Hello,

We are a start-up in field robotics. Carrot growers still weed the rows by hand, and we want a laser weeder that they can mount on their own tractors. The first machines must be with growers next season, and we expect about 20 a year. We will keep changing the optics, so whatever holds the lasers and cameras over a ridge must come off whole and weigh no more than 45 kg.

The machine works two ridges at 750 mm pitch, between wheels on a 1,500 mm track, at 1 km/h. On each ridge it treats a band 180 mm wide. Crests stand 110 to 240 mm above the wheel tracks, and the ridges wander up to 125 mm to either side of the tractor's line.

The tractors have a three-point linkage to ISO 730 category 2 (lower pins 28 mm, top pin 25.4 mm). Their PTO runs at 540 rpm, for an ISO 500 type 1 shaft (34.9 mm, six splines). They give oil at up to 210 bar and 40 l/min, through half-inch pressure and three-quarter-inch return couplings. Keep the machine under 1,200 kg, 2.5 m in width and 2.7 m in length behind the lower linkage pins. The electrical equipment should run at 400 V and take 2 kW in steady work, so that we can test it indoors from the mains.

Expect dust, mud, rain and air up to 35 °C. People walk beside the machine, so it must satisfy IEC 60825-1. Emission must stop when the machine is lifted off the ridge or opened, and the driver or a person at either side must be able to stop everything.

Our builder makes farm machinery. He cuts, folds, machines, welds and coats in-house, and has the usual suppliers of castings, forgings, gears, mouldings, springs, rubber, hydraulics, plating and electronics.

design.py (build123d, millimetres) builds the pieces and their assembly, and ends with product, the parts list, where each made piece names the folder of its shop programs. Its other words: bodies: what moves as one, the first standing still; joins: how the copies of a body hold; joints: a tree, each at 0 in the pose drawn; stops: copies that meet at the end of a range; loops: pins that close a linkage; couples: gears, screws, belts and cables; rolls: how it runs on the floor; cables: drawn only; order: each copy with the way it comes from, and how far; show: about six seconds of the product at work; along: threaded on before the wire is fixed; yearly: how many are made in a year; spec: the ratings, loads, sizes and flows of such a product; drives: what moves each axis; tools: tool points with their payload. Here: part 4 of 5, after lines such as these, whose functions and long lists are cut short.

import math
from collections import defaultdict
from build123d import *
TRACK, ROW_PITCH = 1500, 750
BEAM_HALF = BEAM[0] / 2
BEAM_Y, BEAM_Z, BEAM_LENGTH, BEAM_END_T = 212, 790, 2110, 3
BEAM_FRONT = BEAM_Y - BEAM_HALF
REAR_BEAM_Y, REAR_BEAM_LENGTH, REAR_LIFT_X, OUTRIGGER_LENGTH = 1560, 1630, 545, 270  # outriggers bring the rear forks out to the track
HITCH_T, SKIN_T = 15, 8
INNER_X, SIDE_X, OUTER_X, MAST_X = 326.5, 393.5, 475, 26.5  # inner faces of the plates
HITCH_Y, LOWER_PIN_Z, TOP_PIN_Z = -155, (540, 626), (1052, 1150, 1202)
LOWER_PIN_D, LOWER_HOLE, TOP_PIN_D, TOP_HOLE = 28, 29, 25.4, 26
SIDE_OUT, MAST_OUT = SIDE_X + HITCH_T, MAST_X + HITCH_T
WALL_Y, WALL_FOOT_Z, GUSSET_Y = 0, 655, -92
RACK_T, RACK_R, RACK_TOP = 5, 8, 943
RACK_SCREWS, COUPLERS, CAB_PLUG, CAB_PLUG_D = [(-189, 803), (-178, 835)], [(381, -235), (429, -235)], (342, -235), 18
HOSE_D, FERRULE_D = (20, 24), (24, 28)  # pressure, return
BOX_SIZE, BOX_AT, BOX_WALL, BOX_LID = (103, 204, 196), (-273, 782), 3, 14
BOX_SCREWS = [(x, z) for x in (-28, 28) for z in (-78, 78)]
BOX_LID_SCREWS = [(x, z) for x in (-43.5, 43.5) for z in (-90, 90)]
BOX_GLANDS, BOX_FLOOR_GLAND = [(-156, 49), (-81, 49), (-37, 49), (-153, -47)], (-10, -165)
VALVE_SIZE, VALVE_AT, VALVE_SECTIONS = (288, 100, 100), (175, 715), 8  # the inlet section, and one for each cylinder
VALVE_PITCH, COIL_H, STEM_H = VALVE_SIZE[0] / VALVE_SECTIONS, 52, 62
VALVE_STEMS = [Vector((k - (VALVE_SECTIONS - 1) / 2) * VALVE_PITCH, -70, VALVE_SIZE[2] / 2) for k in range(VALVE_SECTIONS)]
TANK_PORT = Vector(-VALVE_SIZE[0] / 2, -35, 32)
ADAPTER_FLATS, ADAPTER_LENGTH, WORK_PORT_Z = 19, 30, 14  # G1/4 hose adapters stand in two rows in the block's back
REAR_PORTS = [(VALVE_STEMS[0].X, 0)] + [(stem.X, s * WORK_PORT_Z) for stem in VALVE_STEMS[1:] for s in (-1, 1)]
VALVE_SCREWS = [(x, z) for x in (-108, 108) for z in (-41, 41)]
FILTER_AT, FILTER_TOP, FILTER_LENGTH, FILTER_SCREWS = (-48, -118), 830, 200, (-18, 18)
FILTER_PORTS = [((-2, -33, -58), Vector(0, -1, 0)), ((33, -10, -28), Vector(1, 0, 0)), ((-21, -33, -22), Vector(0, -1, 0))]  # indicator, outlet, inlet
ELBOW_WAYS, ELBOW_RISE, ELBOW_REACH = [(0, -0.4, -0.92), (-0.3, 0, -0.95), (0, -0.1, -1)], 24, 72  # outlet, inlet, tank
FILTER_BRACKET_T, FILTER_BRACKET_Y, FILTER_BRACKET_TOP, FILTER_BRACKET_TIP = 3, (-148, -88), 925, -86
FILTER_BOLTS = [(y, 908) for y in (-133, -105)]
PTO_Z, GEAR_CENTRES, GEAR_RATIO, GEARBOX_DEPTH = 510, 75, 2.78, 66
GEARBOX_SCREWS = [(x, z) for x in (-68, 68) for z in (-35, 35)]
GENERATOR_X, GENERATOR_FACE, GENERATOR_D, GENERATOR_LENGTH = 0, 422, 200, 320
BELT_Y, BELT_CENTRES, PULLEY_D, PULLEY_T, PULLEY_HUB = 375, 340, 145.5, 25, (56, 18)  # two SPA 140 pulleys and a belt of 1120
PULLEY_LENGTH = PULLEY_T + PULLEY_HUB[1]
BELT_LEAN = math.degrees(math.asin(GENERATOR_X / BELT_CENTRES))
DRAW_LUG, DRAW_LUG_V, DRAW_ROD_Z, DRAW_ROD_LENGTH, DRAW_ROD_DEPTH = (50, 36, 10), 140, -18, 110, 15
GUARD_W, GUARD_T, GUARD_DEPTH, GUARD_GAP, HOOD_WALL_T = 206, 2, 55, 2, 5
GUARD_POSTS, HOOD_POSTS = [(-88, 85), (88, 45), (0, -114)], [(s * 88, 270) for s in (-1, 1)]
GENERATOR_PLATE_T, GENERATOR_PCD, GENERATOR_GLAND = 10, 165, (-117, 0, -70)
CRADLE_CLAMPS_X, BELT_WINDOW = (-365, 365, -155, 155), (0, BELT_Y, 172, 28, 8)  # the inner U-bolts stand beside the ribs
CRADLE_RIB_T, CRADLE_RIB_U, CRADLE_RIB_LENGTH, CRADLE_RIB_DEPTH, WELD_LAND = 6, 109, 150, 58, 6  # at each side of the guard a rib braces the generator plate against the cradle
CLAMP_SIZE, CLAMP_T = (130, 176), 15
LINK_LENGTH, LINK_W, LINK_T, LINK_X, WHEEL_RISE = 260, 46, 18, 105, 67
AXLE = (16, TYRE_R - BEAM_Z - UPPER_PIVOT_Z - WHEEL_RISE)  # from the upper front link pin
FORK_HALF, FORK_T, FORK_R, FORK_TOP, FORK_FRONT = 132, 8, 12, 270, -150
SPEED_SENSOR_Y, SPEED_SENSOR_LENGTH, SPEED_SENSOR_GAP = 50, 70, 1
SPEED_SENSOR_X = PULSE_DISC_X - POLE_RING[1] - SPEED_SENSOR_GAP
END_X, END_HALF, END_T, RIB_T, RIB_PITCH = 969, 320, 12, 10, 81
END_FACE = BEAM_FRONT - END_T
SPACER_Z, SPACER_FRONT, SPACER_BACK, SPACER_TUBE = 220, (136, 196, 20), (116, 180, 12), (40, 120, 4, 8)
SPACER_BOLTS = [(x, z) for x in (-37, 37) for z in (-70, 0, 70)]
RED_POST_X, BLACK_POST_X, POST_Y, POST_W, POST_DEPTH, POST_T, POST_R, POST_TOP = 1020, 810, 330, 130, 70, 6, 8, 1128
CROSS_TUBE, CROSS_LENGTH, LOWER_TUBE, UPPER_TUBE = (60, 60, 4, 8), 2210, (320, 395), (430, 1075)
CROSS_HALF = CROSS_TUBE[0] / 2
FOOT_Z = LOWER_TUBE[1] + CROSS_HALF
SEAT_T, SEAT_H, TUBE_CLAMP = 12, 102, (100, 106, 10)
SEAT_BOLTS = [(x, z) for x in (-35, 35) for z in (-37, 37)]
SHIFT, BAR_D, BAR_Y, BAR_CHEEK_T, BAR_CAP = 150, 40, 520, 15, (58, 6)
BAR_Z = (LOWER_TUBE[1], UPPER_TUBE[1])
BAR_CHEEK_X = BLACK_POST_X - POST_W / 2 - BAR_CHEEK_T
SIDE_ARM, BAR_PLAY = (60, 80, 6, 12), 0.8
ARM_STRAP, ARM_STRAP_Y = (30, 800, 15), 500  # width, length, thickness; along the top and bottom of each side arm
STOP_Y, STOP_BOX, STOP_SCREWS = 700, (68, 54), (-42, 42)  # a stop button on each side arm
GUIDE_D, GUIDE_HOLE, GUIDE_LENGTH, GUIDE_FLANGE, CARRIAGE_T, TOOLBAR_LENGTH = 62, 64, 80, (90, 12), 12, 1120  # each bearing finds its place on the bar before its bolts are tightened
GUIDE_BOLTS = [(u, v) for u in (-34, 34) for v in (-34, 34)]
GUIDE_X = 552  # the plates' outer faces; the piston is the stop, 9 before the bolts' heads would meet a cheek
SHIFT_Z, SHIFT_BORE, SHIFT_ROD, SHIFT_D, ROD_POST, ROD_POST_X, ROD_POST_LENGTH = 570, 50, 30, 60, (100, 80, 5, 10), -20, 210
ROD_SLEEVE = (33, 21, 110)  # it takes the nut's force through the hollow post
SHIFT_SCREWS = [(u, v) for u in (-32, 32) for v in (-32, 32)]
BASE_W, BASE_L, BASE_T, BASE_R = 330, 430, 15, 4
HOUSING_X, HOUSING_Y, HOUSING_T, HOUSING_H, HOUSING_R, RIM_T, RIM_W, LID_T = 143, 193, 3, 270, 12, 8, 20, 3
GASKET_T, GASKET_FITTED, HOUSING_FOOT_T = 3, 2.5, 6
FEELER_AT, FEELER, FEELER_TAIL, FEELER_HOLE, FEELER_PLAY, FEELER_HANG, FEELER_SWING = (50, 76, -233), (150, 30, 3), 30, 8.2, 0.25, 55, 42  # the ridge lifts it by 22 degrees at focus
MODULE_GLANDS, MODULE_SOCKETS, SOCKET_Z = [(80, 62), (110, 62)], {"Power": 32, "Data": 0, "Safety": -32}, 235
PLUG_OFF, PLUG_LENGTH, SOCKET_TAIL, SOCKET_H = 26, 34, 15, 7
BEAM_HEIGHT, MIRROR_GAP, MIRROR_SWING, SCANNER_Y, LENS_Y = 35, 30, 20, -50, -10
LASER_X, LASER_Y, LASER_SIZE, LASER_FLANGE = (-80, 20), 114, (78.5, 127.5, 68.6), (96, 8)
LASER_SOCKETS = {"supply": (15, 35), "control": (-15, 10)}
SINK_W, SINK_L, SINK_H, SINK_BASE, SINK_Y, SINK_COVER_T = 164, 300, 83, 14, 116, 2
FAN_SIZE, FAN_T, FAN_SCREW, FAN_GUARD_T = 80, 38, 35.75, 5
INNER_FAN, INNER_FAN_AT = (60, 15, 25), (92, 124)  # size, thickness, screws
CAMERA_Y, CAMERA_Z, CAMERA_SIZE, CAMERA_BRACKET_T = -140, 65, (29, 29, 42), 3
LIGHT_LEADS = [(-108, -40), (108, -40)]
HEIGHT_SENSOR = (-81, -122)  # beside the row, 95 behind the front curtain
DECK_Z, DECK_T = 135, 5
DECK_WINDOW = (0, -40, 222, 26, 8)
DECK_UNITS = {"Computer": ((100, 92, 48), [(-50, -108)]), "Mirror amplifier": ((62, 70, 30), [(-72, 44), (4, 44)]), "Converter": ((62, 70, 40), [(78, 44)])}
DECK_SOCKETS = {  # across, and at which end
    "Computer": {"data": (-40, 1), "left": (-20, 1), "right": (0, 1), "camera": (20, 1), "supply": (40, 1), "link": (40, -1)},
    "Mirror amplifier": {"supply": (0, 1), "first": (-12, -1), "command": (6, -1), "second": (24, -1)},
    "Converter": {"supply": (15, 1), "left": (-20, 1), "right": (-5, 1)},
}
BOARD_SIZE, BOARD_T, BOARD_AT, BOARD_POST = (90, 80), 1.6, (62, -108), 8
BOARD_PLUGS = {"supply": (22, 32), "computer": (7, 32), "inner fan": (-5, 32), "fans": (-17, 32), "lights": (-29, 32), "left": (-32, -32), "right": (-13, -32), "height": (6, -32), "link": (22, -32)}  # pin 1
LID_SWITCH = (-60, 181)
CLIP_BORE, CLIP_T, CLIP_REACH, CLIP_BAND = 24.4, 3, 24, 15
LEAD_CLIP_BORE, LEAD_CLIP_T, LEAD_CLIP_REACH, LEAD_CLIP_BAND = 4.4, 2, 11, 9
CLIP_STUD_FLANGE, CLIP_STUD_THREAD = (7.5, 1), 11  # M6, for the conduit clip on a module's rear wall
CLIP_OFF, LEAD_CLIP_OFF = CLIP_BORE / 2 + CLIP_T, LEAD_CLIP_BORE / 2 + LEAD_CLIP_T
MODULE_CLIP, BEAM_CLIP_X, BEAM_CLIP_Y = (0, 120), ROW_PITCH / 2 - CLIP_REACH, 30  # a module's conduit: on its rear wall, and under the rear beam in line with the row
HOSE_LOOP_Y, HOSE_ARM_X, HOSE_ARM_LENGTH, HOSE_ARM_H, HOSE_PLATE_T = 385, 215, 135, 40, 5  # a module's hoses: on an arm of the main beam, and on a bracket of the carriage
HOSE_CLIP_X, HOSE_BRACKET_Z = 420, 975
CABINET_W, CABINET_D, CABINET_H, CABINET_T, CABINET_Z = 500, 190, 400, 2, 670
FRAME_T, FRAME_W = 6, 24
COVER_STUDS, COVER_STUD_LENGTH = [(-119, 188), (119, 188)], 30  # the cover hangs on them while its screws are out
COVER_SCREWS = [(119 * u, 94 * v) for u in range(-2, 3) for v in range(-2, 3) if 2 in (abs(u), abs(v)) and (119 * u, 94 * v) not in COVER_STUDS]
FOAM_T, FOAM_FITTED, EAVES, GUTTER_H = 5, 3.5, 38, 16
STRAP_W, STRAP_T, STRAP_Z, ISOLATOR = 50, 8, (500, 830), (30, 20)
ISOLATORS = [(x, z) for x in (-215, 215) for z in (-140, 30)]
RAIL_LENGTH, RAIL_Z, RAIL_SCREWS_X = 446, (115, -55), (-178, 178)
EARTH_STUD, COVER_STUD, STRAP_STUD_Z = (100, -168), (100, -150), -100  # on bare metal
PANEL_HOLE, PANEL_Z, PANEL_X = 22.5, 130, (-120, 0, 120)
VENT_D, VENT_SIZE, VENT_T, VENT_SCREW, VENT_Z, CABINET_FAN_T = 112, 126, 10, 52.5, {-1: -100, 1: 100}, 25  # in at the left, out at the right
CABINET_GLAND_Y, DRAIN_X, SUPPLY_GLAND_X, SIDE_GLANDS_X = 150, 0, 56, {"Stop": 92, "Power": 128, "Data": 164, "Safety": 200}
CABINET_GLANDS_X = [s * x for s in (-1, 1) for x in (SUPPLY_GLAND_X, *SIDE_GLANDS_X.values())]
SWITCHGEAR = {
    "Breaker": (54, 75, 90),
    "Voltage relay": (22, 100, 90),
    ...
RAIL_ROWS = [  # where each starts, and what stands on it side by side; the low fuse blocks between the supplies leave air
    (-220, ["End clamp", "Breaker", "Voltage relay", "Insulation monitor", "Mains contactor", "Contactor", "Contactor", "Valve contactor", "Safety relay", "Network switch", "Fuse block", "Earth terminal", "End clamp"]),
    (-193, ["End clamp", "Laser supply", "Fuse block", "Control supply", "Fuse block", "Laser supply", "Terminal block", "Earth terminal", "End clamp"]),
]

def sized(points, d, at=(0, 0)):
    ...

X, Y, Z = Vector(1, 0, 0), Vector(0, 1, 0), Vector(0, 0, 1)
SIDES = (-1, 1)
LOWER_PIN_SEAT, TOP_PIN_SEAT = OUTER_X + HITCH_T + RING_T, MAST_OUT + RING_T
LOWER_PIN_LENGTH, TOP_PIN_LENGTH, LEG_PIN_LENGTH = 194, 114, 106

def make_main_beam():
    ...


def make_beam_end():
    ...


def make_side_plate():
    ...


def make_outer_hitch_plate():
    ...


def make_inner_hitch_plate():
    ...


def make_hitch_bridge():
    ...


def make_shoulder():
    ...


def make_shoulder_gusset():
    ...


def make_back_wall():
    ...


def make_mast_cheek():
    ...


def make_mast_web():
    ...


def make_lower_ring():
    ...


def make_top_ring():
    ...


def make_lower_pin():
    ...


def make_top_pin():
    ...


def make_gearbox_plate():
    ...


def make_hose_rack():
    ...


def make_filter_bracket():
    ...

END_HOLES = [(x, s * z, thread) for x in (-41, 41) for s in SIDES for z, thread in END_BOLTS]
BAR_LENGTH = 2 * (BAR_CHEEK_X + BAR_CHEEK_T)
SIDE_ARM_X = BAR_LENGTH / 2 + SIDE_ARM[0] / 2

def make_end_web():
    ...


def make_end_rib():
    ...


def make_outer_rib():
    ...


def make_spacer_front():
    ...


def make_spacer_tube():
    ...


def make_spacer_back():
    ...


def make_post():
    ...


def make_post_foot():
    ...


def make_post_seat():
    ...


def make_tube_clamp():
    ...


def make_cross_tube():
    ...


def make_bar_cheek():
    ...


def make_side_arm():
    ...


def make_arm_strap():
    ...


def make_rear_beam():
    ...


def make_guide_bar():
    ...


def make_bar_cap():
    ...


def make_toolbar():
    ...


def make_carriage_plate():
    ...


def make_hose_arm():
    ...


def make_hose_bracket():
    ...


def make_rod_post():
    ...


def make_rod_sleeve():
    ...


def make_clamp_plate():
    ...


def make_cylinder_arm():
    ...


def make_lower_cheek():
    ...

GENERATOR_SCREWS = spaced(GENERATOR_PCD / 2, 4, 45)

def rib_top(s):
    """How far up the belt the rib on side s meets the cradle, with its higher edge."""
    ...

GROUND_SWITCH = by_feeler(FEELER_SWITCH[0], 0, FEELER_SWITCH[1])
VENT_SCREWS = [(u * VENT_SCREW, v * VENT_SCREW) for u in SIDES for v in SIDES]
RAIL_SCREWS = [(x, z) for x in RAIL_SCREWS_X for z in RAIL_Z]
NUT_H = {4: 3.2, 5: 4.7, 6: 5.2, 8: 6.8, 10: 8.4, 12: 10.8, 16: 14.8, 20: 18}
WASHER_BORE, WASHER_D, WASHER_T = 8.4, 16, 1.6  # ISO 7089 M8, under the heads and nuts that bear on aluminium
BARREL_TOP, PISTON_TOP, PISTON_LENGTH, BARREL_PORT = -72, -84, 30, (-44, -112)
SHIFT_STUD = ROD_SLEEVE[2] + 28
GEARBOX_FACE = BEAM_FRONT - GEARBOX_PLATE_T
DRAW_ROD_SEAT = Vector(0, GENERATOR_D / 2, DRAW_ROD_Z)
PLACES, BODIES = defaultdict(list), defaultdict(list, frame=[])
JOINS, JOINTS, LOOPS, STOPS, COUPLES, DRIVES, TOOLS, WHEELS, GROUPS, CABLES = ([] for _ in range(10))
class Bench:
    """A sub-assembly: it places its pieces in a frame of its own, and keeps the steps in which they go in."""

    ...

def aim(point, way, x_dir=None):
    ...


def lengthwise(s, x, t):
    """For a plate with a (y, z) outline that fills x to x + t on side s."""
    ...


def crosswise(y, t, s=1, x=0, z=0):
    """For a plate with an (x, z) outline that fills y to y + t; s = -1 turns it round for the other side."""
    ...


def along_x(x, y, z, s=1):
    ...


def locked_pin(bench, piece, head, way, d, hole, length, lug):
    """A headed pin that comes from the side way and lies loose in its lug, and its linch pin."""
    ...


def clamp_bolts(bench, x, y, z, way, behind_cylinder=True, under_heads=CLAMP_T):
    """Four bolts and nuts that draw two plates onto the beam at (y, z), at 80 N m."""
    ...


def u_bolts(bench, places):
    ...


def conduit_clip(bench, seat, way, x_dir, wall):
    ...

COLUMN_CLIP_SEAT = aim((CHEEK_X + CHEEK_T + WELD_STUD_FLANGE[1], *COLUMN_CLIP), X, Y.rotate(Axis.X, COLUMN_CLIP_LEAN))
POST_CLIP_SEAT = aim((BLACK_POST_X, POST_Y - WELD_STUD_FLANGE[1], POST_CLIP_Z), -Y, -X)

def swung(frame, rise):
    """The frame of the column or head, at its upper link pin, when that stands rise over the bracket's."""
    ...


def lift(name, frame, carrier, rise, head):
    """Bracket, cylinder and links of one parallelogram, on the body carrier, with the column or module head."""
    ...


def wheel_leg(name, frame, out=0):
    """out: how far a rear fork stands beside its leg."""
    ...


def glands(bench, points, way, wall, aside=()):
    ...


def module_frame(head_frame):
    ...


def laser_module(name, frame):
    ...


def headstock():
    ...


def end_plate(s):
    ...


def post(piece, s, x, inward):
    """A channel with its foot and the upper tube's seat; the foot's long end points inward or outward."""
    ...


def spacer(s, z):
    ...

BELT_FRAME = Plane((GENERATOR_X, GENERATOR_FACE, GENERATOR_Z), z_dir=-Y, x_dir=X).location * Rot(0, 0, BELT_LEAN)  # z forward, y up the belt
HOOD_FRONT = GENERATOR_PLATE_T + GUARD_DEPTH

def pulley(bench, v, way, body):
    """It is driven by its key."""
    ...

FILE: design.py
def generator_set():
    bench, t = Bench("generator set", BELT_FRAME), GENERATOR_PLATE_T
    plate = bench.put("Generator plate", Location())
    cradle = bench.put("Cradle", BELT_FRAME.inverse() * Pos(0, 0, FOOT_Z), Y, 60, weld=plate)
    for s in SIDES:
        bench.put("Cradle rib", Pos(0, rib_top(s), t) * lengthwise(s, CRADLE_RIB_U, CRADLE_RIB_T), -Y, weld=[plate, cradle])
    bench.put("Hood wall", Pos(0, 0, HOOD_FRONT), Y, weld=cradle)
    bench.put("Draw lug", aim((0, DRAW_LUG_V + DRAW_LUG[2], 0), -Y, X), -Z, weld=plate)
    generator = Bench("generator", BELT_FRAME)
    generator.step([generator.place("Generator", Location()), generator.place("Generator rotor", Location(), "generator rotor")])
    generator.screw("Draw rod", [DRAW_ROD_SEAT + Y * (DRAW_ROD_LENGTH - DRAW_ROD_DEPTH)], Y, 30)
    for v in (DRAW_LUG_V - NUT_H[12], DRAW_LUG_V + DRAW_LUG[2]):
        generator.screw("Nut M12", [(0, v, DRAW_ROD_Z)], Y, 80)
    generator.screw("Gland", [GENERATOR_GLAND], Z)
    bench.take(generator, -Z, 120)
    bench.screw("Flange bolt M10x25", [(u, v, t) for u, v in GENERATOR_SCREWS], Z)
    bench.screw("Guard post", [(u, v, t) for u, v in GUARD_POSTS], Z)
    bench.screw("Guard post", [(u, v, HOOD_FRONT) for u, v in HOOD_POSTS], -Z)
    bench.joint("generator", "hinge", "frame", "generator rotor", (0, 0, 0), Z)
    return bench, pulley(bench, 0, Z, "generator rotor")


def belt_drive(bench, lower_pulley):
    drive = Bench("belt drive", BELT_FRAME)
    upper_pulley = pulley(drive, BELT_CENTRES, [-Z * (PULLEY_LENGTH + 3), Y * 200, Z * 90, Y * 520], "gearbox output")
    belt = drive.place("Belt", Pos(0, 0, GENERATOR_FACE - BELT_Y))
    drive.step([belt], in_place="wound")  # an endless belt: it is passed through the cradle, and laid over the pulleys with the generator drawn up
    COUPLES.append({"follows": "generator", "drive": "gearbox output", "between": [lower_pulley, upper_pulley], "belt": belt})
    guard, hood = Bench("guard", BELT_FRAME), Bench("hood", BELT_FRAME)
    band = guard.put("Guard band", Pos(0, 0, GENERATOR_PLATE_T + GUARD_GAP))
    guard.put("Guard front", Pos(0, 0, HOOD_FRONT), Z, weld=band)
    drive.take(guard, [-Y * 70, Z * 500])
    drive.screw("Bolt M6x12", [(u, v, HOOD_FRONT + GUARD_T) for u, v in GUARD_POSTS], Z, 20)
    band = hood.put("Hood band", Pos(0, 0, GENERATOR_PLATE_T))
    hood.put("Hood back", Pos(0, 0, GENERATOR_PLATE_T - GUARD_T), -Z, weld=band)
    drive.take(hood, [Y * 310, Z * 40, Y * 400])
    drive.screw("Bolt M6x12", [(u, v, GENERATOR_PLATE_T - GUARD_T) for u, v in HOOD_POSTS], -Z, 20)
    bench.steps += drive.steps


def carriage():
    bench = Bench("carriage", body="carriage")
    toolbar = bench.put("Toolbar", along_x(0, BAR_Y, BEAM_Z))
    rod_post = bench.put("Rod post", Pos(ROD_POST_X, BAR_Y, BEAM_Z - BEAM_HALF - ROD_POST_LENGTH), -Z, weld=toolbar)
    bench.put("Rod sleeve", along_x(ROD_POST_X, BAR_Y, SHIFT_Z), X, 100, weld=rod_post)
    for s in SIDES:
        plate = bench.put("Carriage plate", lengthwise(s, GUIDE_X - CARRIAGE_T, CARRIAGE_T), s * X, 60, weld=toolbar)
        bench.put("Hose bracket", aim((0, 0, HOSE_BRACKET_Z - HOSE_PLATE_T * (s > 0)), s * Z, s * X), -s * X, weld=plate)
    for s in SIDES:
        conduit_clip(bench, Vector(s * HOSE_CLIP_X, HOSE_LOOP_Y + CLIP_REACH, HOSE_BRACKET_Z), Z, Y, HOSE_PLATE_T)
        bench.put("Guide bearing", [along_x(s * GUIDE_X, BAR_Y, z, s) for z in BAR_Z], s * X, GUIDE_LENGTH)
        seats = [Vector(s * (GUIDE_X + GUIDE_FLANGE[1]), BAR_Y + u, z + v) for z in BAR_Z for u, v in GUIDE_BOLTS]
        bench.screw("Washer M8", seats, s * X)
        bench.screw("Bolt M8x25", [seat + s * X * WASHER_T for seat in seats], s * X)
        bench.put("Beam cap", along_x(s * TOOLBAR_LENGTH / 2, BAR_Y, BEAM_Z, s), s * X, press=toolbar)
    foot = along_x(-BAR_CHEEK_X, BAR_Y, SHIFT_Z)
    cylinder = [bench.place("Shift barrel", foot, "frame"), bench.place("Shift rod", foot)]
    bench.step(cylinder, [-X * (SHIFT_STUD + 5), -Y * 200])
    bench.screw("Lock nut M20", [(ROD_POST_X + ROD_SLEEVE[2] / 2, BAR_Y, SHIFT_Z)], X)
    bench.joint("side shift", "slide", "frame", "carriage", (0, BAR_Y, SHIFT_Z), X, range=[-SHIFT, SHIFT])
    STOPS.extend({"joint": "side shift", "at": s * SHIFT, "between": cylinder[::-1]} for s in SIDES)
    DRIVES.append({"joint": "side shift", "by": cylinder, "rated": 15000, "peak": 20000, "speed": 50, "brake": True})
    return bench


def tool_frame(generator):
    bench = Bench("tool frame")
    tubes = [bench.put("Cross tube", along_x(0, *LOWER_TUBE))]
    for s in SIDES:
        for piece, x, inward in (("Black post", BLACK_POST_X, -1), ("Red post", RED_POST_X, 1)):
            weldment, foot, clamps = post(piece, s, x, inward)
            bench.take(weldment, Z)
            JOINS.append([foot, tubes[0], "clamp"])
            u_bolts(bench, clamps)
        for z in (BEAM_Z - SPACER_Z, BEAM_Z + SPACER_Z):
            bench.take(spacer(s, z), -Y)
            faces = {-1: POST_Y - SPACER_BACK[2], 1: POST_Y + POST_T}
            for outward in SIDES:
                points = [(s * (RED_POST_X + u), z + v) for u, v in SPACER_BOLTS if u * outward > 0]
                bench.screw("Flange bolt M12x35", [(x, faces[-outward], h) for x, h in points], -outward * Y, 100)
                bench.screw("Lock nut M12", [(x, faces[outward], h) for x, h in points], outward * Y, 25)
    bench.take(generator, Z, 400)
    u_bolts(bench, CRADLE_CLAMPS_X)
    tubes.append(bench.put("Cross tube", along_x(0, *UPPER_TUBE), Z, 100))
    posts = [s * x for s in SIDES for x in (BLACK_POST_X, RED_POST_X)]
    back = UPPER_TUBE[0] + CROSS_HALF
    bench.put("Tube clamp", [crosswise(back, TUBE_CLAMP[2], 1, x, UPPER_TUBE[1]) for x in posts], Y, clamp=tubes[1])
    bench.screw("Flange bolt M10x80", [(x + u, back + TUBE_CLAMP[2], UPPER_TUBE[1] + v) for x in posts for u, v in SEAT_BOLTS], Y, 90)
    for tube, centre in zip(tubes, (LOWER_TUBE, UPPER_TUBE)):
        for s in SIDES:
            bench.put("Tube cap", along_x(s * CROSS_LENGTH / 2, *centre, s), s * X, press=tube)

    bench.take(carriage(), Y, 300)
    bench.put("Guide bar", [along_x(0, BAR_Y, z) for z in BAR_Z], X, BAR_LENGTH + 400)
    outside = BAR_CHEEK_X + BAR_CHEEK_T
    for s in SIDES:
        bench.put("Bar cap", [along_x(s * outside, BAR_Y, z, s) for z in BAR_Z], s * X)
        bench.screw("Flange bolt M12x25", [(s * (outside + BAR_CAP[1]), BAR_Y, z) for z in BAR_Z], s * X)
    bench.screw("Flange bolt M12x30", [(-outside, BAR_Y + u, SHIFT_Z + v) for u, v in SHIFT_SCREWS], -X)
    for s in SIDES:
        face = s * (SIDE_ARM_X + SIDE_ARM[0] / 2)
        bench.put("Side stop button", aim((face, STOP_Y, BEAM_Z), s * X, Y), s * X)
        bench.screw("Button screw M5x12", [(face + s * 5, STOP_Y + u, BEAM_Z) for u in STOP_SCREWS], s * X, 100)
    return bench


CABINET_FRAME = Pos(0, REAR_BEAM_Y + BEAM_HALF + STRAP_T + ISOLATOR[1], CABINET_Z)
COVER_Y, STUD_LENGTH = CABINET_D + FRAME_T + FOAM_FITTED, 16
STRAP_STUD = Vector(ISOLATORS[-1][0], -STRAP_T - ISOLATOR[1], STRAP_STUD_Z)
ON_RAILS = [(name, start + sum(SWITCHGEAR[before][0] for before in row[:k]) + SWITCHGEAR[name][0] / 2, z) for z, (start, row) in zip(RAIL_Z, RAIL_ROWS) for k, name in enumerate(row)]


def earth_stud(bench, head, way, t, depth=20):
    # The leads' ring lugs and their toothed washers aren't drawn
    bench.screw("Bolt M6x16", [head], way, 20)
    bench.screw("Lock nut M6", [head - way * t], -way, depth)


def cabinet():
    bench, half, t = Bench("cabinet", CABINET_FRAME), CABINET_H / 2, CABINET_T
    wall = bench.put("Cabinet wall", Location())
    ends = [bench.put("Cabinet roof", Pos(0, 0, half), Z, weld=wall), bench.put("Cabinet floor", Pos(0, 0, -half - t), -Z, weld=wall)]
    bench.put("Cabinet frame", crosswise(CABINET_D, FRAME_T), Y, weld=[wall, *ends])
    bench.put("Isolator", [aim((x, 0, z), -Y) for x, z in ISOLATORS], -Y)
    bench.screw("Bolt M8x10", [(x, t, z) for x, z in ISOLATORS], Y)
    rails = bench.put("Rail", [Pos(0, t, z) for z in RAIL_Z], Y, CABINET_D + 20)
    bench.screw("Button screw M5x12", [(x, t + 1, z) for x, z in RAIL_SCREWS], Y)
    bench.screw("Lock nut M5", [(x, 0, z) for x, z in RAIL_SCREWS], -Y)
    earth_stud(bench, Vector(EARTH_STUD[0], 0, EARTH_STUD[1]), -Y, t, CABINET_D + 20)
    glands(bench, [(x, CABINET_GLAND_Y, -half - t) for x in CABINET_GLANDS_X], -Z, t, [Z * 30, Y * 80])
    bench.screw("Drain plug", [(DRAIN_X, CABINET_GLAND_Y, -half - t)], -Z)
    bench.screw("Gland nut", [(DRAIN_X, CABINET_GLAND_Y, -half)], Z, 42, aside=[Y * 80])
    for s, level in VENT_Z.items():
        centre, inside = Vector(s * CABINET_W / 2, CABINET_D / 2, level), t + CABINET_FAN_T * (s < 0)
        bench.put("Vent grille", aim(centre, s * X, Y), s * X)
        if s < 0:
            bench.put("Cabinet fan", aim(centre + X * t, -X, Y), [X * 30, Y * CABINET_D])
        corners = [centre + Vector(0, u, v) for u, v in VENT_SCREWS]
        bench.screw("Cap screw M4x45" if s < 0 else "Cap screw M4x20", [corner + X * s * VENT_T for corner in corners], s * X, 50)
        bench.screw("Lock nut M4", [corner - X * s * inside for corner in corners], -s * X, 35, aside=[Y * CABINET_D])
    for name, x, z in ON_RAILS:
        bench.put(name, Pos(x, t, z), Y, CABINET_D + 20, snap=rails[RAIL_Z.index(z)])
    inside = COVER_Y
    bench.screw("Cover stud", [(x, CABINET_D + COVER_STUD_LENGTH, z) for x, z in COVER_STUDS], Y)
    bench.put("Cover gasket", crosswise(inside - (FOAM_FITTED + FOAM_T) / 2, FOAM_T), Y, 60)
    cover = Bench("cabinet cover", CABINET_FRAME)
    cover.put("Cabinet cover", crosswise(inside, t))
    for piece, x in zip(("Stop button", "Emission lamp", "Key switch"), PANEL_X):
        cover.screw(piece, [(x, inside + t, PANEL_Z)], Y, 60)
    cover.screw("Panel nut", [(x, inside, PANEL_Z) for x in PANEL_X], -Y, 60)
    earth_stud(cover, Vector(COVER_STUD[0], inside + t, COVER_STUD[1]), Y, t)
    bench.take(cover, Y)
    bench.screw("Lock nut M5", [(x, inside + t, z) for x, z in COVER_STUDS], Y)
    bench.screw("Sealing screw", [(x, inside + t, z) for x, z in COVER_SCREWS], Y)
    return bench


def headstock_fittings(bench):
    box = Bench("junction box", Pos(BOX_AT[0], WALL_Y, BOX_AT[1]))
    box.put("Junction box", Location())
    for y, z in BOX_GLANDS:
        glands(box, [(BOX_SIZE[0] / 2, y, z)], X, BOX_WALL, [-Y * BOX_SIZE[1]])
    glands(box, [(*BOX_FLOOR_GLAND, -BOX_SIZE[2] / 2)], -Z, BOX_WALL, [-Y * BOX_SIZE[1]])
    box.put("Valve controller", Pos(0, -BOX_WALL, 0), -Y, BOX_SIZE[1])
    bench.take(box, -Y, 230)
    # The box's fixing holes are sealed behind it, and its lid has a gasket of its own
    bench.screw("Button screw M5x12", [(x, WALL_Y - BOX_WALL - 3, z) for x, z, d in sized(BOX_SCREWS, 5, BOX_AT)], -Y, 220)
    bench.put("Junction lid", box.frame, -Y)
    bench.screw("Cap screw M4x20", [box.point(x, 5 - BOX_SIZE[1], z) for x, z in BOX_LID_SCREWS], -Y)

    valves = Bench("valves", Pos(VALVE_AT[0], WALL_Y, VALVE_AT[1]))
    valves.put("Valve block", Location())
    valves.put("Elbow", aim(TANK_PORT, -X, ELBOW_WAYS[2]), -X)
    valves.put("Valve coil", [Pos(stem) for stem in VALVE_STEMS], Z, 80)
    valves.screw("Coil nut", [stem + Z * COIL_H for stem in VALVE_STEMS], Z, 20)
    bench.take(valves, -Y, 240)
    bench.screw("Bolt M8x20", [(x, WALL_Y + SKIN_T, z) for x, z, d in sized(VALVE_SCREWS, 8, VALVE_AT)], Y, 30)

    top = FILTER_TOP - FILTER_BRACKET_T
    strainer = Bench("filter", Pos(*FILTER_AT, top))
    strainer.put("Filter", Location())
    strainer.put("Filter gauge", aim(*FILTER_PORTS[0]), -Y)
    for (at, way), ferrule in zip(FILTER_PORTS[1:], ELBOW_WAYS):
        strainer.put("Elbow", aim(at, way, ferrule), way)
    strainer.put("Filter bracket", strainer.frame.inverse(), Z)
    strainer.screw("Bolt M6x12", [(-12, y, FILTER_BRACKET_T) for y in FILTER_SCREWS], Z)
    bench.take(strainer, -Y, 200)
    bench.screw("Bolt M6x30", [(-MAST_OUT, y, z) for y, z in FILTER_BOLTS], -X)
    bench.screw("Lock nut M6", [(FILTER_BRACKET_T - MAST_X, y, z) for y, z in FILTER_BOLTS], X, 15)

    for s in SIDES:
        conduit_clip(bench, Vector(s * HOSE_ARM_X, HOSE_LOOP_Y - CLIP_REACH, BEAM_Z), s * X, -Y, HOSE_PLATE_T)
    rack = bench.put("Hose rack", Location(), X, 120)
    bench.screw("Bolt M6x16", [(SIDE_OUT + RACK_T, y, z) for y, z in RACK_SCREWS], X, 20)
    plug = bench.put("Coupler", Pos(*COUPLERS[0], RACK_TOP), Z, 50, rests=rack)
    bench.put("Dust cap", Pos(*COUPLERS[0], RACK_TOP), Z, press=plug)
    bench.put("Return coupler", Pos(*COUPLERS[1], RACK_TOP), Z, 50, rests=rack)
    bench.put("Cab plug", Pos(*CAB_PLUG, RACK_TOP), Z, 50, rests=rack)
    lugs = {-1: ["Lower ring-3", "Lower ring-5"], 1: ["Lower ring-9", "Lower ring-11"]}
    locked_pin(bench, "Top pin", (TOP_PIN_SEAT, HITCH_Y, TOP_PIN_Z[0]), X, TOP_PIN_D, TOP_HOLE, TOP_PIN_LENGTH, ["Mast cheek-1", "Mast cheek-2"])
    for s in SIDES:
        locked_pin(bench, "Lower pin", (s * LOWER_PIN_SEAT, HITCH_Y, LOWER_PIN_Z[0]), s * X, LOWER_PIN_D, LOWER_HOLE, LOWER_PIN_LENGTH, lugs[s])


def pto_drive(bench):
    case = crosswise(GEARBOX_FACE, 0, z=PTO_Z)
    output = bench.place("Gearbox output", case * Pos(0, GEAR_CENTRES, 0) * Rot(0, 0, BELT_LEAN), "gearbox output")
    stub = bench.place("PTO shaft", case, "pto shaft")
    bench.step([bench.place("Gearbox", case), stub, output], -Y, 420)
    bench.screw("Flange bolt M12x30", [(x, BEAM_FRONT, PTO_Z + z) for x, z in GEARBOX_SCREWS], Y)
    # The cardan shaft, with its guard and overload clutch, comes with the tractor and isn't drawn
    bench.joint("pto", "hinge", "frame", "pto shaft", (0, GEARBOX_FACE, PTO_Z), -Y)
    bench.joint("gearbox output", "hinge", "frame", "gearbox output", (0, GEARBOX_FACE, PTO_Z + GEAR_CENTRES), -Y)
    COUPLES.append({"follows": "gearbox output", "drive": "pto", "ratio": -GEAR_RATIO, "between": [output, stub], "unit": True})


ROWS = {"left module": -ROW_PITCH / 2, "right module": ROW_PITCH / 2}
LIFT_FRAMES = {
    **{name: Pos(x, BAR_Y, BEAM_Z) * Rot(0, 0, 180) for name, x in ROWS.items()},
    **{f"{side} front": Pos(s * TRACK / 2, BEAM_Y, BEAM_Z) for s, side in zip(SIDES, ("left", "right"))},
    **{f"{side} rear": Pos(s * REAR_LIFT_X, REAR_BEAM_Y, BEAM_Z) * Rot(0, 0, 180) for s, side in zip(SIDES, ("left", "right"))},
}
LEGS = [name for name in LIFT_FRAMES if name not in ROWS]

def weeder():
    bench = Bench("weeder")
    bench.take(headstock())
    pto_drive(bench)
    headstock_fittings(bench)
    for name in ("left front", "right front"):
        frame = LIFT_FRAMES[name]
        bench.take(lift(name, frame, "frame", WHEEL_RISE, wheel_leg(name, swung(frame, WHEEL_RISE))), -Y, 300)
        bench.put("Clamp plate", frame * crosswise(BEAM_HALF, CLAMP_T), Y)
        clamp_bolts(bench, frame.position.X, BEAM_Y, BEAM_Z, Y)
    # The end plates follow the front lifts, whose bolt heads wouldn't pass them
    for s in SIDES:
        bench.take(end_plate(s), s * X, 200)
        bench.put("Clamp plate", crosswise(BEAM_Y + BEAM_HALF, CLAMP_T, s, END_X, BEAM_Z), Y)
        clamp_bolts(bench, s * END_X, BEAM_Y, BEAM_Z, -Y, False, END_T)

    generator, lower_pulley = generator_set()
    tools = tool_frame(generator)
    for name, x in ROWS.items():
        frame = LIFT_FRAMES[name]
        tools.take(lift(name, frame, "carriage", 0, laser_module(name, swung(frame, 0))), Y, 300)
        tools.body = "carriage"
        tools.put("Clamp plate", frame * crosswise(BEAM_HALF, CLAMP_T), -Y)
        clamp_bolts(tools, x, BAR_Y, BEAM_Z, -Y)
    bench.take(tools, Y, 300)
    for size, piece in ((10, "Flange bolt M10x30"), (12, "Flange bolt M12x30")):
        bench.screw(piece, [(s * END_X + x, END_FACE, BEAM_Z + z) for s in SIDES for x, z, thread in END_HOLES if thread == size], -Y)
    belt_drive(bench, lower_pulley)

    rear, back = Bench("rear beam"), REAR_BEAM_Y + BEAM_HALF
    beam = rear.put("Rear beam", along_x(0, REAR_BEAM_Y, BEAM_Z))
    rear.put("Cabinet strap", [crosswise(back, STRAP_T, 1, x) for x, z in ISOLATORS[::2]], Y, weld=beam)
    for s in SIDES:
        rear.put("Beam cap", along_x(s * REAR_BEAM_LENGTH / 2, REAR_BEAM_Y, BEAM_Z, s), s * X, press=beam)
        clip = Vector(s * BEAM_CLIP_X, REAR_BEAM_Y + BEAM_CLIP_Y, BEAM_Z - BEAM_HALF)
        rear.put("Conduit clip", aim(clip, -Z, -s * X), -Z)
        rear.screw("Bolt M6x12", [clip - Z * CLIP_T], -Z)
    earth_stud(rear, CABINET_FRAME.position + STRAP_STUD, -Y, STRAP_T)
    rear.take(cabinet(), Y)
    rear.screw("Bolt M8x16", [(x, back, CABINET_Z + z) for x, z in ISOLATORS], -Y)
    bench.take(rear, Y)
    for s in SIDES:
        bench.put("Clamp plate", crosswise(back, CLAMP_T, s, TRACK / 2, BEAM_Z), Y)
        clamp_bolts(bench, s * TRACK / 2, REAR_BEAM_Y, BEAM_Z, Y, False)
    for s, name in zip(SIDES, ("left rear", "right rear")):
        frame = LIFT_FRAMES[name]
        bench.take(lift(name, frame, "frame", WHEEL_RISE, wheel_leg(name, swung(frame, WHEEL_RISE), s * (TRACK / 2 - REAR_LIFT_X))), Y, 300)
        bench.put("Clamp plate", frame * crosswise(BEAM_HALF, CLAMP_T), -Y)
        clamp_bolts(bench, frame.position.X, REAR_BEAM_Y, BEAM_Z, -Y)
    return GROUPS + bench.steps


ORDER = weeder()


# ---------------------------------------------------------------- Hoses and cables

BUNDLE_D, CONDUIT_D, THIN_HOSE_D, POWER_D, DATA_D, LEAD_D, WIRE_D = 24, 18, 10, 8, 6, 4, 3
GLAND_LENGTH, PLUG_HEIGHT, BEND = 25, 7, 3.6  # a bend's radius in diameters
BLACK_HOSE, GREY_HOSE, EARTH_LEAD = "black rubber", "#a9a9a2 plastic", "#8fb31d plastic"
FIXED = Bench("fixed")


def run(bench, radius, *corners):
    """Points and ways of a cable along corners in the bench's frame; each is rounded to radius, or as far as there is room."""
    points = [Vector(corner) for corner in corners]
    legs = [b - a for a, b in zip(points, points[1:])]
    turns = [math.radians(a.get_angle(b)) for a, b in zip(legs, legs[1:])]
    cuts = [0, *(radius * math.tan(turn / 2) for turn in turns), 0]
    room = [min(1, leg.length / max(a + b, 1e-6)) for leg, a, b in zip(legs, cuts, cuts[1:])]
    stations = [(points[0], legs[0])]
    for k, turn in enumerate(turns):
        cut, before, after = cuts[k + 1] * min(room[k : k + 2]), legs[k].normalized(), legs[k + 1].normalized()
        crown = points[k + 1] + (after - before) * cut / (2 * math.cos(turn / 4)) ** 2
        stations += [(points[k + 1] - before * cut, before), (crown, before + after), (points[k + 1] + after * cut, after)]
    stations.append((points[-1], legs[-1]))
    apart = [b for a, b in zip([None] + stations, stations) if a is None or (a[0] - b[0]).length > 0.2]
    return [[bench.body, bench.point(point), bench.way(way)] for point, way in apart]


def cable(d, *parts, finish=BLACK_HOSE, radius=0):
    """parts: a bench and the corners of the cable on it, for each body that it passes."""
    CABLES.append({"d": d, "finish": finish, "through": [station for bench, *corners in parts for station in run(bench, max(radius, BEND * d), *corners)]})


def arch(start, end, level):
    """The corners of a lead that leaves both its ends upright, and crosses at level."""
    over = [(*tuple(point)[:2], level) for point in (start, end)]
    return [start, *over, end] if math.dist(*over) > 2 * LEAD_D else [start, end]


def tractor_hoses():
    # All keep 100 from the PTO's axis, which leaves room for the cardan shaft's guard.
    head, valves = Vector(*FILTER_AT, FILTER_TOP - FILTER_BRACKET_T), Vector(VALVE_AT[0], WALL_Y, VALVE_AT[1])
    ports = [(head + at, way) for at, way in FILTER_PORTS[1:]] + [(valves + TANK_PORT, -X)]
    ferrules = [Vector(way).normalized() for way in ELBOW_WAYS]
    outlet, inlet, tank = (at + way * ELBOW_RISE + ferrule * ELBOW_REACH for (at, way), ferrule in zip(ports, ferrules))
    supply = valves + Vector(REAR_PORTS[0][0], ADAPTER_LENGTH, 0)
    plug, socket = (Vector(x, y, RACK_TOP - 35) for x, y in COUPLERS)
    cable(HOSE_D[0], (FIXED, plug, plug - Z * 530, (90, -165, 330), (-125, -135, 400), (-135, -165, 590), inlet + ferrules[1] * 50, inlet), radius=200)
    cable(HOSE_D[1], (FIXED, socket, socket - Z * 150, (415, -240, 380), (130, -120, 330), (-140, -70, 370), (-140, -55, 602), tank + ferrules[2] * 73, tank), radius=200)
    cable(HOSE_D[0], (FIXED, outlet, outlet + ferrules[0] * 45, (20, -145, 612), (80, -40, 595), (80, 140, 585), supply + Y * 108, supply))


def bundles():
    rise_y, mouth_z, over_z, arch_x = 100, 790, 895, 708
    sections = ("left front", "left rear", "side shift", "left module", "right module", "right rear", "right front")
    for stem, name in zip(VALVE_STEMS[1:], sections):
        x = VALVE_AT[0] + stem.X
        for s in SIDES:
            y, z = rise_y - s * (THIN_HOSE_D + 1) / 2, VALVE_AT[1] + s * WORK_PORT_Z
            cable(THIN_HOSE_D, (FIXED, (x, WALL_Y + ADAPTER_LENGTH, z), (x, y, z), (x, y, mouth_z)))
        start = [(x, rise_y, mouth_z), (x, rise_y, over_z)]
        if name == "side shift":
            port = Vector(97 + 2 * SHIFT - BAR_CHEEK_X, BAR_Y - 45, SHIFT_Z)
            cable(BUNDLE_D, (FIXED, *start, (x, 345, over_z), (port.X, 345, over_z), (port.X, 345, port.Z), port))
            continue
        s = 1 if name.startswith("right") else -1
        barrel = Bench(name, PLACES["Lift barrel"][int(BODIES[f"{name} barrel"][0].split("-")[1]) - 1], f"{name} barrel")
        face = -Y if name == "right module" else Y
        port = Vector(BARREL_PORT[0], 0, BARREL_PORT[1]) + face * 14
        end, at = (barrel, port + face * 30, port), Vector(barrel.point(port))
        if name.endswith("front"):
            cable(BUNDLE_D, (FIXED, *start, (x, 280, over_z), (s * 420, 280, over_z), (at.X - s * 170, 290, at.Z + 45), (at.X - 28, 290, at.Z + 45), (at.X - 12, 185, at.Z + 8)), end)
        elif name.endswith("rear"):
            on_arm = BEAM_Z + (SIDE_ARM[1] + BUNDLE_D) / 2 + ARM_STRAP[2] + 1
            arm = (s * SIDE_ARM_X, 760, on_arm), (s * SIDE_ARM_X, REAR_BEAM_Y - 330, on_arm), (at.X, REAR_BEAM_Y - 130, at.Z), (at.X, REAR_BEAM_Y + 20, at.Z)
            cable(BUNDLE_D, (FIXED, *start, (x, 310, over_z), (s * 600, 316, over_z - 20), (s * arch_x, 316, 1000), (s * arch_x, 316, 1184), (s * arch_x, 560, 1184), *arm), end)
        else:
            # From the hose arm's clip to the hose bracket's the bundle hangs free, in a loop that rolls with the side shift
            drop_x, loop_x, top = HOSE_ARM_X + CLIP_OFF, HOSE_CLIP_X + 40, HOSE_BRACKET_Z + CLIP_OFF
            in_loop = lambda *corners: [(s * u, HOSE_LOOP_Y, z) for u, z in corners]
            across = [(x, HOSE_LOOP_Y, over_z)] if s < 0 else []
            drop = (FIXED, *start, *across, *in_loop((drop_x, over_z), (drop_x, 690), (370, 610), (loop_x, 632)))
            riser = (Bench(name, body="carriage"), *in_loop((loop_x, top - 5), (loop_x - 20, top), (s * at.X - 4, top)), (at.X, 590, at.Z))
            cable(BUNDLE_D, drop, riser, end)


def headstock_leads():
    box = Vector(BOX_AT[0], WALL_Y, BOX_AT[1])
    sensors, coils, supply, speed = (box + Vector(BOX_SIZE[0] / 2, y, z) for y, z in BOX_GLANDS)
    inside = lambda gland: Vector(box.X + 20, gland.Y, gland.Z)
    out = lambda gland: gland + X * (GLAND_LENGTH + 25)
    plugs = [(VALVE_AT[0] + stem.X, -38, VALVE_AT[1] + stem.Z + 46) for stem in VALVE_STEMS]
    cable(DATA_D, (FIXED, inside(coils), out(coils), (-110, -60, 795), (plugs[0][0] - 50, -38, 795), (plugs[0][0] - 13, -38, 795)))
    for a, b in zip(plugs, plugs[1:]):
        cable(LEAD_D, (FIXED, *arch((a[0] + 4, *a[1:]), (b[0] - 4, *b[1:]), a[2] + 18)))
    block_end = VALVE_AT[0] - VALVE_SIZE[0] / 2
    cable(DATA_D, (FIXED, inside(sensors), out(sensors), (-120, -68, 745), (block_end - 30, -68, 745), (block_end, -68, 745)))
    floor, parked = box + Vector(*BOX_FLOOR_GLAND, -BOX_SIZE[2] / 2), Vector(*CAB_PLUG, RACK_TOP - 32)
    under_box = floor + Z * 32, floor - Z * 85, (-190, -150, floor.Z - 85), (-185, -75, 705)
    cable(POWER_D, (FIXED, *under_box, (-120, -72, 772), (5, -72, 772), (35, -128, 778), (200, -150, 790), parked - Z * 85, parked), radius=60)

    leg = Bench("leg", swung(LIFT_FRAMES["right front"], WHEEL_RISE) * Pos(0, *AXLE), "right front leg")
    plug = Vector(SPEED_SENSOR_X - SPEED_SENSOR_LENGTH - 8, SPEED_SENSOR_Y, 0)
    # From the column's clip to the post's the lead hangs free, in a loop that follows the wheel's lift; its bight at the leg pin serves the leg's other holes.
    in_clip = lambda seat, along: (seat * Pos(-LEAD_CLIP_REACH, along, LEAD_CLIP_OFF)).position
    clipped = [in_clip(COLUMN_CLIP_SEAT, along) - Vector(0, *AXLE) for along in (18, LEAD_CLIP_BAND / 2, -LEAD_CLIP_BAND / 2)]
    bight = (62, -70, FORK_TOP + 90), (70, -115, 440), (70, -115, 505), (70, -80, 505), (70, -80, 480)
    fork = (leg, plug, plug - X * 20, (plug.X - 20, -20, 40), (-FORK_HALF - 6, -45, FORK_TOP + 12), (55, -36, FORK_TOP + 12), *bight, *clipped)
    frame = (FIXED, in_clip(POST_CLIP_SEAT, LEAD_CLIP_BAND / 2), in_clip(POST_CLIP_SEAT, -20), (830, 300, 722), (-150, 300, 722), (-150, 200, 665), (-150, 60, 665), (-150, speed.Y, speed.Z), inside(speed))
    cable(LEAD_D, fork, frame, finish=GREY_HOSE, radius=40)
    return [(-170, 310, 730), (-170, 60, 722), (-170, supply.Y, 770), (-170, supply.Y, supply.Z), inside(supply)]


def cabinet_wiring(to_junction_box):
    # Inside the cabinet, and from it to generator, valves, stop buttons and modules
    bench, floor = Bench("cabinet", CABINET_FRAME), -CABINET_H / 2 - CABINET_T

    def terminal(name, up, y, k=0, x=0):
        """On the top (1) or bottom (-1) of the k-th device of that name."""
        _, middle, z = [place for place in ON_RAILS if place[0] == name][k]
        return (middle + x, y, z + up * SWITCHGEAR[name][2] / 2)

    mains, relay = "Mains contactor", "Safety relay"
    over = [("Breaker", "Voltage relay"), ("Breaker", "Insulation monitor"), ("Breaker", mains), ("Voltage relay", mains), (mains, "Contactor"), ("Valve contactor", "Fuse block"), (relay, "Valve contactor"), (relay, "Network switch"), ("Insulation monitor", relay)]
    for k, (a, b) in enumerate(over):
        cable(LEAD_D, (bench, *arch(terminal(a, 1, 12 + 5 * k), terminal(b, 1, 12 + 5 * k), 186)))
    cable(LEAD_D, (bench, *arch(terminal("Contactor", 1, 60), terminal("Contactor", 1, 60, 1), 186)))
    for k in range(2):
        cable(LEAD_D, (bench, *arch(terminal(relay, 1, 68 + 6 * k), terminal("Contactor", 1, 68 + 6 * k, k), 186)))
        cable(LEAD_D, (bench, *arch(terminal("Contactor", -1, 62 + 6 * k, 1), terminal("Laser supply", 1, 62 + 6 * k, k), 36)))
    down = [("Fuse block", "Terminal block"), (relay, "Terminal block"), ("Network switch", "Terminal block"), (mains, "Control supply"), (relay, "Control supply"), ("Valve contactor", "Control supply"), ("Network switch", "Control supply")]
    for k, (a, b) in enumerate(down):
        cable(LEAD_D, (bench, *arch(terminal(a, -1, 12 + 5 * k), terminal(b, 1, 12 + 5 * k), 36)))
    for k, s in enumerate(SIDES):
        cable(LEAD_D, (bench, *arch(terminal("Laser supply", 1, 50, k, s * 20), terminal("Fuse block", 1, 50, k + 1), 26)))
        cable(LEAD_D, (bench, *arch(terminal("Control supply", -1, 20, x=s * 12), terminal("Fuse block", -1, 20, k + 1), -140)))

    stud, cover_stud = Vector(EARTH_STUD[0], 0, EARTH_STUD[1]), Vector(COVER_STUD[0], COVER_Y + CABINET_T - STUD_LENGTH, COVER_STUD[1])
    earth = lambda y, up=-1, k=1: terminal("Earth terminal", up, y, k)
    bonds = [
        (stud + Y * STUD_LENGTH, stud + Y * 60, stud + (-25, 90, 0), cover_stud - (25, 60, 0), cover_stud - Y * 30, cover_stud),
        (stud - Y * 4, stud - Y * 60, STRAP_STUD - Y * 32, STRAP_STUD - Y * 4),
        (earth(10), (*earth(10)[:2], stud.Z), stud + (5, 10, 0)),
        (earth(12, -1, 0), earth(12, 1)),
        arch(terminal("Insulation monitor", -1, 56), earth(56, -1, 0), 44),
        *[arch(terminal(name, -1, y, k), earth(y), -150) for name, k, y in (("Laser supply", 0, 28), ("Laser supply", 1, 34), ("Control supply", 0, 40))],
        (earth(52), (*earth(52)[:2], -176), (-SUPPLY_GLAND_X, CABINET_GLAND_Y, -176), (-SUPPLY_GLAND_X, CABINET_GLAND_Y, floor)),
    ]
    for corners in bonds:
        cable(LEAD_D, (bench, *corners), finish=EARTH_LEAD)
    relay_x, relay_face = terminal(relay, 0, 0)[0], CABINET_T + SWITCHGEAR[relay][1]
    for k, x in enumerate(PANEL_X):
        z = RAIL_Z[0] + 6 * (1 - k)
        cable(WIRE_D, (bench, (x, COVER_Y + CABINET_T - 42, PANEL_Z), (x, 128 + 5 * k, PANEL_Z), (relay_x - 12, 128 + 5 * k, z), (relay_x - 12, relay_face, z)))

    gland = lambda x, z: (x, CABINET_GLAND_Y, z)
    below, gland_y = floor - GLAND_LENGTH, CABINET_FRAME.position.Y + CABINET_GLAND_Y

    def lane(s, x, d, turn_y=REAR_BEAM_Y - 110, z=BEAM_Z):
        """From under the cabinet, up in front of the rear beam, and forward along a side arm's inner face."""
        arm = s * (SIDE_ARM_X - (SIDE_ARM[0] + d) / 2 - 1)
        return [(x, gland_y, 370), (x, turn_y, 370), (x, turn_y, z), (arm, turn_y, z), (arm, 900, z)]

    for k, (s, name) in enumerate(zip(SIDES, ROWS)):
        module = Bench(name, module_frame(swung(LIFT_FRAMES[name], 0)), name)
        glands_x = {kind: s * x for kind, x in SIDE_GLANDS_X.items()}
        under_beam, (clip_x, clip_z), wall = BEAM_Z - BEAM_HALF - CLIP_OFF, MODULE_CLIP, HOUSING_Y + CLIP_STUD_FLANGE[1] + CLIP_OFF
        mouth, far_mouth = Vector(glands_x["Data"], gland_y - 90, 385), Vector(clip_x, wall, clip_z + 20)
        # From the rear beam's clip to the module's the conduit hangs free, in a loop that follows side shift and lift together
        row, before_beam, behind_beam = ROWS[name], REAR_BEAM_Y - 65, REAR_BEAM_Y + 140
        to_clip = mouth, (mouth.X, REAR_BEAM_Y + 60, mouth.Z), (s * 125, before_beam, 500), (s * 125, before_beam, under_beam), (row, before_beam, under_beam)
        fixed = (FIXED, *to_clip, (row, behind_beam, under_beam), (row, behind_beam, 560))
        cable(BUNDLE_D, fixed, (module, (clip_x, wall + 32, 15), (clip_x, wall, 85), far_mouth))
        conduit = CABLES[-1]["through"]
        starts = {
            "Power": (POWER_D, terminal("Fuse block", -1, 48, k + 1), -162),
            "Data": (DATA_D, terminal("Network switch", 1, 55 + 7 * k), 191),
            "Safety": (DATA_D, terminal(relay, -1, 76 + 7 * k), 42 - 7 * k),
        }
        for kind, (d, start, level) in starts.items():
            plug = Vector(MODULE_SOCKETS[kind], HOUSING_Y + PLUG_OFF, SOCKET_Z - PLUG_LENGTH)
            cable(d, (bench, *arch(start, gland(glands_x[kind], below), level)))
            leave = run(FIXED, BEND * d, (glands_x[kind], gland_y, CABINET_Z + below), (glands_x[kind], gland_y, mouth.Z), mouth + Y * 30, mouth)
            arrive = run(module, BEND * d, far_mouth, far_mouth + Z * 12, plug - Z * 12, plug)
            CABLES[-1]["through"] += leave[1:-1] + conduit + arrive[1:]  # it runs in the conduit
        module_wiring(module)

        button = Vector(s * (SIDE_ARM_X + (SIDE_ARM[0] + STOP_BOX[1]) / 2), STOP_Y + STOP_BOX[0] / 2 + 16, BEAM_Z)
        along = lane(s, glands_x["Stop"], DATA_D, REAR_BEAM_Y - 85, BEAM_Z - 22)
        under_arm = (along[-1][0], 860, 723), (button.X, 830, 723), button + Y * 40, button
        cable(DATA_D, (bench, *arch(terminal(relay, -1, 90 + 7 * k, x=12), gland(glands_x["Stop"], below), 26 - 7 * k)), (FIXED, (glands_x["Stop"], gland_y, 430), *along, *under_arm))

    valves_x, generator_x = SUPPLY_GLAND_X, -SUPPLY_GLAND_X
    past_cheek = lambda s, d: [(lane(s, 0, d)[-1][0], 800, BEAM_Z), (s * 712, 660, 688)]
    forward = (FIXED, (valves_x, gland_y, 440), *lane(1, valves_x, POWER_D)[:-1], *past_cheek(1, POWER_D), (712, 310, 688), (500, 310, 730), *to_junction_box)
    cable(POWER_D, (bench, *arch(terminal("Terminal block", -1, 46), gland(valves_x, below), -128)), forward)
    breaker = terminal("Breaker", -1, 30)
    generator = Bench("generator", BELT_FRAME)
    outlet = Vector(generator.point(GENERATOR_GLAND)) - Y * GLAND_LENGTH
    loop = (outlet.X, 220, outlet.Z), (0, 100, 245), (80, 190, 330), (-260, 385, 335), (-712, 380, 340), (-712, 380, 688)
    homeward = [*lane(-1, generator_x, CONDUIT_D)[:-1], *past_cheek(-1, CONDUIT_D)][::-1]
    cable(CONDUIT_D, (FIXED, outlet, *loop, *homeward, bench.point(*gland(generator_x, below))), finish=GREY_HOSE)
    cable(POWER_D, (bench, gland(generator_x, floor), gland(generator_x, 34), (*breaker[:2], 34), breaker))
    CABLES[-1]["through"][:0] = run(FIXED, 0, outlet + Y * (GLAND_LENGTH + 12), outlet)[:1] + CABLES[-2]["through"]  # it runs in the conduit
    fan, tap = (CABINET_T + CABINET_FAN_T / 2 - CABINET_W / 2, 60, VENT_Z[-1] - 60), terminal("Control supply", -1, 60)
    cable(LEAD_D, (bench, *arch(tap, fan, floor + 16)))


def module_wiring(module):
    # Leads over the deck lie one above the other
    deck, board = DECK_Z + DECK_T, DECK_Z + DECK_T + BOARD_POST + BOARD_T
    plug = {name: (BOARD_AT[0] + x + 2, BOARD_AT[1] + y, board + PLUG_HEIGHT) for name, (x, y) in BOARD_PLUGS.items()}
    tail = {kind: Vector(x, HOUSING_Y - SOCKET_TAIL, SOCKET_Z) for kind, x in MODULE_SOCKETS.items()}

    def socket(name, which, k=0):
        ((width, length, height), places), (u, end) = DECK_UNITS[name], DECK_SOCKETS[name][which]
        return (places[k][0] + u, places[k][1] + end * (length / 2 - 6), deck + height + SOCKET_H)

    def laser(which, k):
        return (LASER_X[k] + LASER_SOCKETS[which][0], LASER_Y + LASER_SOCKETS[which][1], BASE_T + LASER_SIZE[2] + SOCKET_H)

    def from_wall(d, start, end):
        cable(d, (module, start, start - Y * 12, (*tuple(end)[:2], start.Z), end))

    amplifier, way_down, hands = "Mirror amplifier", DECK_WINDOW[1], list(enumerate(("left", "right")))
    for end, (u, v) in zip((laser("supply", 0), laser("supply", 1), socket("Converter", "supply"), plug["supply"]), ((-2, 2), (-2, -2), (2, -2), (2, 2))):
        from_wall(WIRE_D, tail["Power"] + Vector(u, 0, v), end)
    from_wall(DATA_D, tail["Data"], socket("Computer", "data"))
    inner_fan = (INNER_FAN_AT[0] + INNER_FAN[2], INNER_FAN_AT[1] - 18, deck + INNER_FAN[1])
    over = [
        (plug["computer"], socket("Computer", "supply")), (plug["link"], socket("Computer", "link")), (plug["inner fan"], inner_fan),
        *[(socket("Converter", hand), socket(amplifier, "supply", k)) for k, hand in hands],
        *[(socket("Computer", hand), socket(amplifier, "command", k)) for k, hand in hands],
        *[(Vector(plug["lights"]) + X * (4 * k - 2), (*hole, 0)) for k, hole in enumerate(LIGHT_LEADS)],
        *[(plug[hand], laser("control", k)) for k, hand in hands],
    ]
    for k, (start, end) in enumerate(over):
        cable(WIRE_D, (module, *arch(start, end, 208 + 4 * k + 16 * (k > 4))))
    for k, x in enumerate(LASER_X):
        cable(WIRE_D, (module, *arch(socket(amplifier, "first", k), (x, SCANNER_Y + 2, BASE_T + BEAM_HEIGHT + 70 + SOCKET_H), 192)))
        end, side = Vector(x + MIRROR_GAP, SCANNER_Y - 70 - SOCKET_H, BASE_T + BEAM_HEIGHT), socket(amplifier, "second", k)
        cable(WIRE_D, (module, side, (*side[:2], 192), (end.X, way_down, 192), (end.X, way_down, 113), (end.X, end.Y - 16, 113), end - Y * 16, end))
    eye = socket("Computer", "camera")
    cable(WIRE_D, (module, eye, (*eye[:2], 207), (eye[0], way_down, 207), (eye[0], way_down, 127), (0, CAMERA_Y, 127), (0, CAMERA_Y, CAMERA_Z + CAMERA_SIZE[2] + SOCKET_H)))
    front = -182
    cable(WIRE_D, (module, plug["height"], (*plug["height"][:2], 183), (plug["height"][0], front, 183), (plug["height"][0], front, 120), (HEIGHT_SENSOR[0], front, 120), (*HEIGHT_SENSOR, 120), (*HEIGHT_SENSOR, 58)))

    switch = Vector(*LID_SWITCH, HOUSING_H + RIM_T + GASKET_FITTED - 38.5)
    safety = tail["Safety"]
    cable(WIRE_D, (module, switch, switch - Z * 30, (switch.X + 12, 150, switch.Z - 30), safety - (2, 28, 0), safety - X * 2))
    (feeler_x, z), (fans_x, _) = MODULE_GLANDS
    inside, outside, sensor = 168, HOUSING_Y + GLAND_LENGTH + 25, Vector(FEELER_AT[0] - 53.5, *GROUND_SWITCH)
    under_sink = sensor, sensor - X * 20, (sensor.X - 20, sensor.Y, -100), (feeler_x, outside, -100)
    cable(LEAD_D, (module, *under_sink, (feeler_x, outside, z), (feeler_x, inside, z), (feeler_x, inside, 200), (safety.X + 20, 145, 200), safety + (2, -30, 0), safety + X * 2))
    fans = [Vector(SINK_L / 2 + FAN_T / 2, SINK_Y + s * FAN_SIZE / 2, -(SINK_H + FAN_SIZE) / 2) for s in SIDES]
    cable(LEAD_D, (module, *arch(plug["fans"], (fans_x, inside, z), 202), (fans_x, outside, z), (fans[1].X, outside, -100), (fans[1].X, fans[1].Y + 15, -100), fans[1] + Y * 15))
    cable(WIRE_D, (module, *arch(fans[0], fans[1] - Y * 15, -98)))


tractor_hoses()
bundles()
cabinet_wiring(headstock_leads())


def copies(name, piece):
    return [place * piece for place in PLACES[name]]


if __name__ == "__main__":
    assembly = Compound(children=[
        *copies("Main beam", make_main_beam()),  # Main beam
        *copies("Beam end", make_beam_end()),  # Beam end
        *copies("Side plate", make_side_plate()),  # Side plate
        *copies("Outer hitch plate", make_outer_hitch_plate()),  # Outer hitch plate
        *copies("Inner hitch plate", make_inner_hitch_plate()),  # Inner hitch plate
        *copies("Hitch bridge", make_hitch_bridge()),  # Hitch bridge
        *copies("Shoulder", make_shoulder()),  # Shoulder
        *copies("Shoulder gusset", make_shoulder_gusset()),  # Shoulder gusset
        *copies("Back wall", make_back_wall()),  # Back wall
        *copies("Mast cheek", make_mast_cheek()),  # Mast cheek
        *copies("Mast web", make_mast_web()),  # Mast web
        *copies("Lower ring", make_lower_ring()),  # Lower ring
        *copies("Top ring", make_top_ring()),  # Top ring
        *copies("Lower pin", make_lower_pin()),  # Lower pin
        *copies("Top pin", make_top_pin()),  # Top pin
        *copies("Gearbox plate", make_gearbox_plate()),  # Gearbox plate
        *copies("Hose rack", make_hose_rack()),  # Hose rack
        *copies("Filter bracket", make_filter_bracket()),  # Filter bracket
        *copies("End web", make_end_web()),  # End web
        *copies("End rib", make_end_rib()),  # End rib
        *copies("Outer rib", make_outer_rib()),  # Outer rib
        *copies("Spacer front", make_spacer_front()),  # Spacer front
        *copies("Spacer tube", make_spacer_tube()),  # Spacer tube
        *copies("Spacer back", make_spacer_back()),  # Spacer back
        *copies("Red post", make_post()),  # Red post
        *copies("Black post", make_post()),  # Black post
        *copies("Post foot", make_post_foot()),  # Post foot
        *copies("Black post foot", make_post_foot()),  # Black post foot
        *copies("Post seat", make_post_seat()),  # Post seat
        *copies("Black post seat", make_post_seat()),  # Black post seat
        *copies("Tube clamp", make_tube_clamp()),  # Tube clamp
        *copies("Cross tube", make_cross_tube()),  # Cross tube
        *copies("Bar cheek", make_bar_cheek()),  # Bar cheek
        *copies("Side arm", make_side_arm()),  # Side arm
        *copies("Arm strap", make_arm_strap()),  # Arm strap
        *copies("Arm plate", make_clamp_plate()),  # Arm plate
        *copies("Rear beam", make_rear_beam()),  # Rear beam
        *copies("Guide bar", make_guide_bar()),  # Guide bar
        *copies("Bar cap", make_bar_cap()),  # Bar cap
        *copies("Toolbar", make_toolbar()),  # Toolbar
        *copies("Carriage plate", make_carriage_plate()),  # Carriage plate
        *copies("Hose arm", make_hose_arm()),  # Hose arm
        *copies("Hose bracket", make_hose_bracket()),  # Hose bracket
        *copies("Rod post", make_rod_post()),  # Rod post
        *copies("Rod sleeve", make_rod_sleeve()),  # Rod sleeve
        *copies("Clamp plate", make_clamp_plate()),  # Clamp plate
        *copies("Cylinder arm", make_cylinder_arm()),  # Cylinder arm
        *copies("Lower cheek", make_lower_cheek()),  # Lower cheek
